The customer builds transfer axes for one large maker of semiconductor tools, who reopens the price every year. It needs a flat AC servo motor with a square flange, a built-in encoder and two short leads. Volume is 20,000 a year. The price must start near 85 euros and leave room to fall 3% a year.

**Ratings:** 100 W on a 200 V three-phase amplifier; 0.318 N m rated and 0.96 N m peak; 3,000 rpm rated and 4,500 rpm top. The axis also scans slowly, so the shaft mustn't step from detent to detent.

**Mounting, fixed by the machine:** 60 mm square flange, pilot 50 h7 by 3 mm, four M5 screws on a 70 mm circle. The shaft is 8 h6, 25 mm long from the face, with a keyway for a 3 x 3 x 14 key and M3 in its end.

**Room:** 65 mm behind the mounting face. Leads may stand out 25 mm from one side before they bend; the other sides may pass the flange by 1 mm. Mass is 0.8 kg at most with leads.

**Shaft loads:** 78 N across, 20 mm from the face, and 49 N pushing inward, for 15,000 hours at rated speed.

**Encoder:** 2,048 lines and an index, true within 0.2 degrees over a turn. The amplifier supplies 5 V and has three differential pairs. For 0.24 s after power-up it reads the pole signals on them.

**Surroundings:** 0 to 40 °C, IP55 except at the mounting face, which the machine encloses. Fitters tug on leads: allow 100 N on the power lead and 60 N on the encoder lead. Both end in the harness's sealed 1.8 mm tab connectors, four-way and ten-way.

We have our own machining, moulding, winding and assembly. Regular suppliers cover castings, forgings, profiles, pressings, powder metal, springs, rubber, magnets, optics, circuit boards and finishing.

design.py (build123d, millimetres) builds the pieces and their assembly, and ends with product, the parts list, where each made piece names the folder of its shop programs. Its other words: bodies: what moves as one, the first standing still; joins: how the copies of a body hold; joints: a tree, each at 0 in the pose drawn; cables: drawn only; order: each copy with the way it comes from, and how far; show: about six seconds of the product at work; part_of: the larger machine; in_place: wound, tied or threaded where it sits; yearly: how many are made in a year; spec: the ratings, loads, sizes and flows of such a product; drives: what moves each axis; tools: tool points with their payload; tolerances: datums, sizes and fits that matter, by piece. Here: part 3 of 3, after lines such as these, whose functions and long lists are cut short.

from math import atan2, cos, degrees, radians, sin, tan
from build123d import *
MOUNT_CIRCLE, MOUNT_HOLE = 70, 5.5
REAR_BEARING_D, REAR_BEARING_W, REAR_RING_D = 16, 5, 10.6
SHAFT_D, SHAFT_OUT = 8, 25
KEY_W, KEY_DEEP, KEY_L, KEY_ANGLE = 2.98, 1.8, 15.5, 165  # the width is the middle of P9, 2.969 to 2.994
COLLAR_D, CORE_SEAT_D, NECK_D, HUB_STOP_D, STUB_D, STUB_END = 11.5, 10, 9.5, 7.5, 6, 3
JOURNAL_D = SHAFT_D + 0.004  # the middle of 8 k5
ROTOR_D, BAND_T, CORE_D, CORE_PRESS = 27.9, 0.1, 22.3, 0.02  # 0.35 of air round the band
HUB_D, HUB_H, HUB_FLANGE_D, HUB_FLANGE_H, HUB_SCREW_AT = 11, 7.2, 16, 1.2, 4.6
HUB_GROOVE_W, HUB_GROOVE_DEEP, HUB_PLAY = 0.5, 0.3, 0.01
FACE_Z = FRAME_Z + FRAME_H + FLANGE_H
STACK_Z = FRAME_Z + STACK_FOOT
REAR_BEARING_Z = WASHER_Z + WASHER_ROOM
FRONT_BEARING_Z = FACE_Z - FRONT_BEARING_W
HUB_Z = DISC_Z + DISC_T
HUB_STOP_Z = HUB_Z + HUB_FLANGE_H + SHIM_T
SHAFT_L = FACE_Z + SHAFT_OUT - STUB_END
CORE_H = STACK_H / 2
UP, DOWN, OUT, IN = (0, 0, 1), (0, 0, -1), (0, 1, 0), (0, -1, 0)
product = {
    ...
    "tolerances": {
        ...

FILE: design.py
        "Shaft": {"general": "ISO 2768-mK", "datums": [[0, COLLAR_D / 2 - 0.5, FRONT_BEARING_Z - STUB_END], [0, JOURNAL_D / 2, FRONT_BEARING_Z - STUB_END + 2]], "features": [
            {"at": [0, SHAFT_D / 2, SHAFT_L - SHAFT_OUT / 2], "size": "h6", "position": 0.02, "ra": 0.8},
            {"at": [SHAFT_D / 2 - KEY_DEEP / 2, 0, SHAFT_L - KEY_L], "size": [2.969 - KEY_W, 2.994 - KEY_W]},
            *[{"at": [0, d / 2, z - STUB_END + 2], "size": "js5", "position": 0.01, "ra": 0.4}
              for d, z in ((JOURNAL_D, FRONT_BEARING_Z), (JOURNAL_D, REAR_BEARING_Z), (CORE_SEAT_D + CORE_PRESS, STACK_Z), (STUB_D - HUB_PLAY, HUB_Z - 2))],
            *[{"at": [0, d / 2 - 0.3, z - STUB_END], "place": 0.05} for d, z in ((NECK_D, REAR_BEARING_Z + REAR_BEARING_W), (HUB_STOP_D, HUB_STOP_Z))]]},
        "Rotor core": {"general": "ISO 2768-mK", "features": [{"at": [CORE_SEAT_D / 2, 0, CORE_H / 2], "size": "H6", "ra": 1.6}]},
        "Encoder hub": {"general": "ISO 2768-fH", "datums": [[HUB_D / 2 + 1, 0, 0], [0, STUB_D / 2, -1]], "features": [
            {"at": [0, STUB_D / 2, -1], "size": "H6", "ra": 0.8}, {"at": [HUB_D / 2, 0, HUB_FLANGE_H], "place": 0.02}]},
    },
    "spec": {
        "grams": 700,  # with both leads
        "ip": 55,  # except at the mounting face, whose shaft opening has no seal
        "volts": 200, "watts": 100, "rpm": 4500, "celsius": [0, 40],
        "ambient": 75,  # round the encoder board at rated load
        "mates": [["Front flange-1", f"PCD {MOUNT_CIRCLE}"]],
        "loads": [{"on": "Shaft-1", "newtons": 78, "way": [1, 0, 0], "at": [0, 0, FACE_Z + SHAFT_OUT - 5]}, {"on": "Shaft-1", "newtons": 49, "way": DOWN},
                  {"joint": "shaft", "newton_metres": 0.96},
                  {"on": "Power ferrule-1", "newtons": 100, "way": OUT}, {"on": "Encoder ferrule-1", "newtons": 60, "way": OUT}],  # a pull on each lead
    },
}
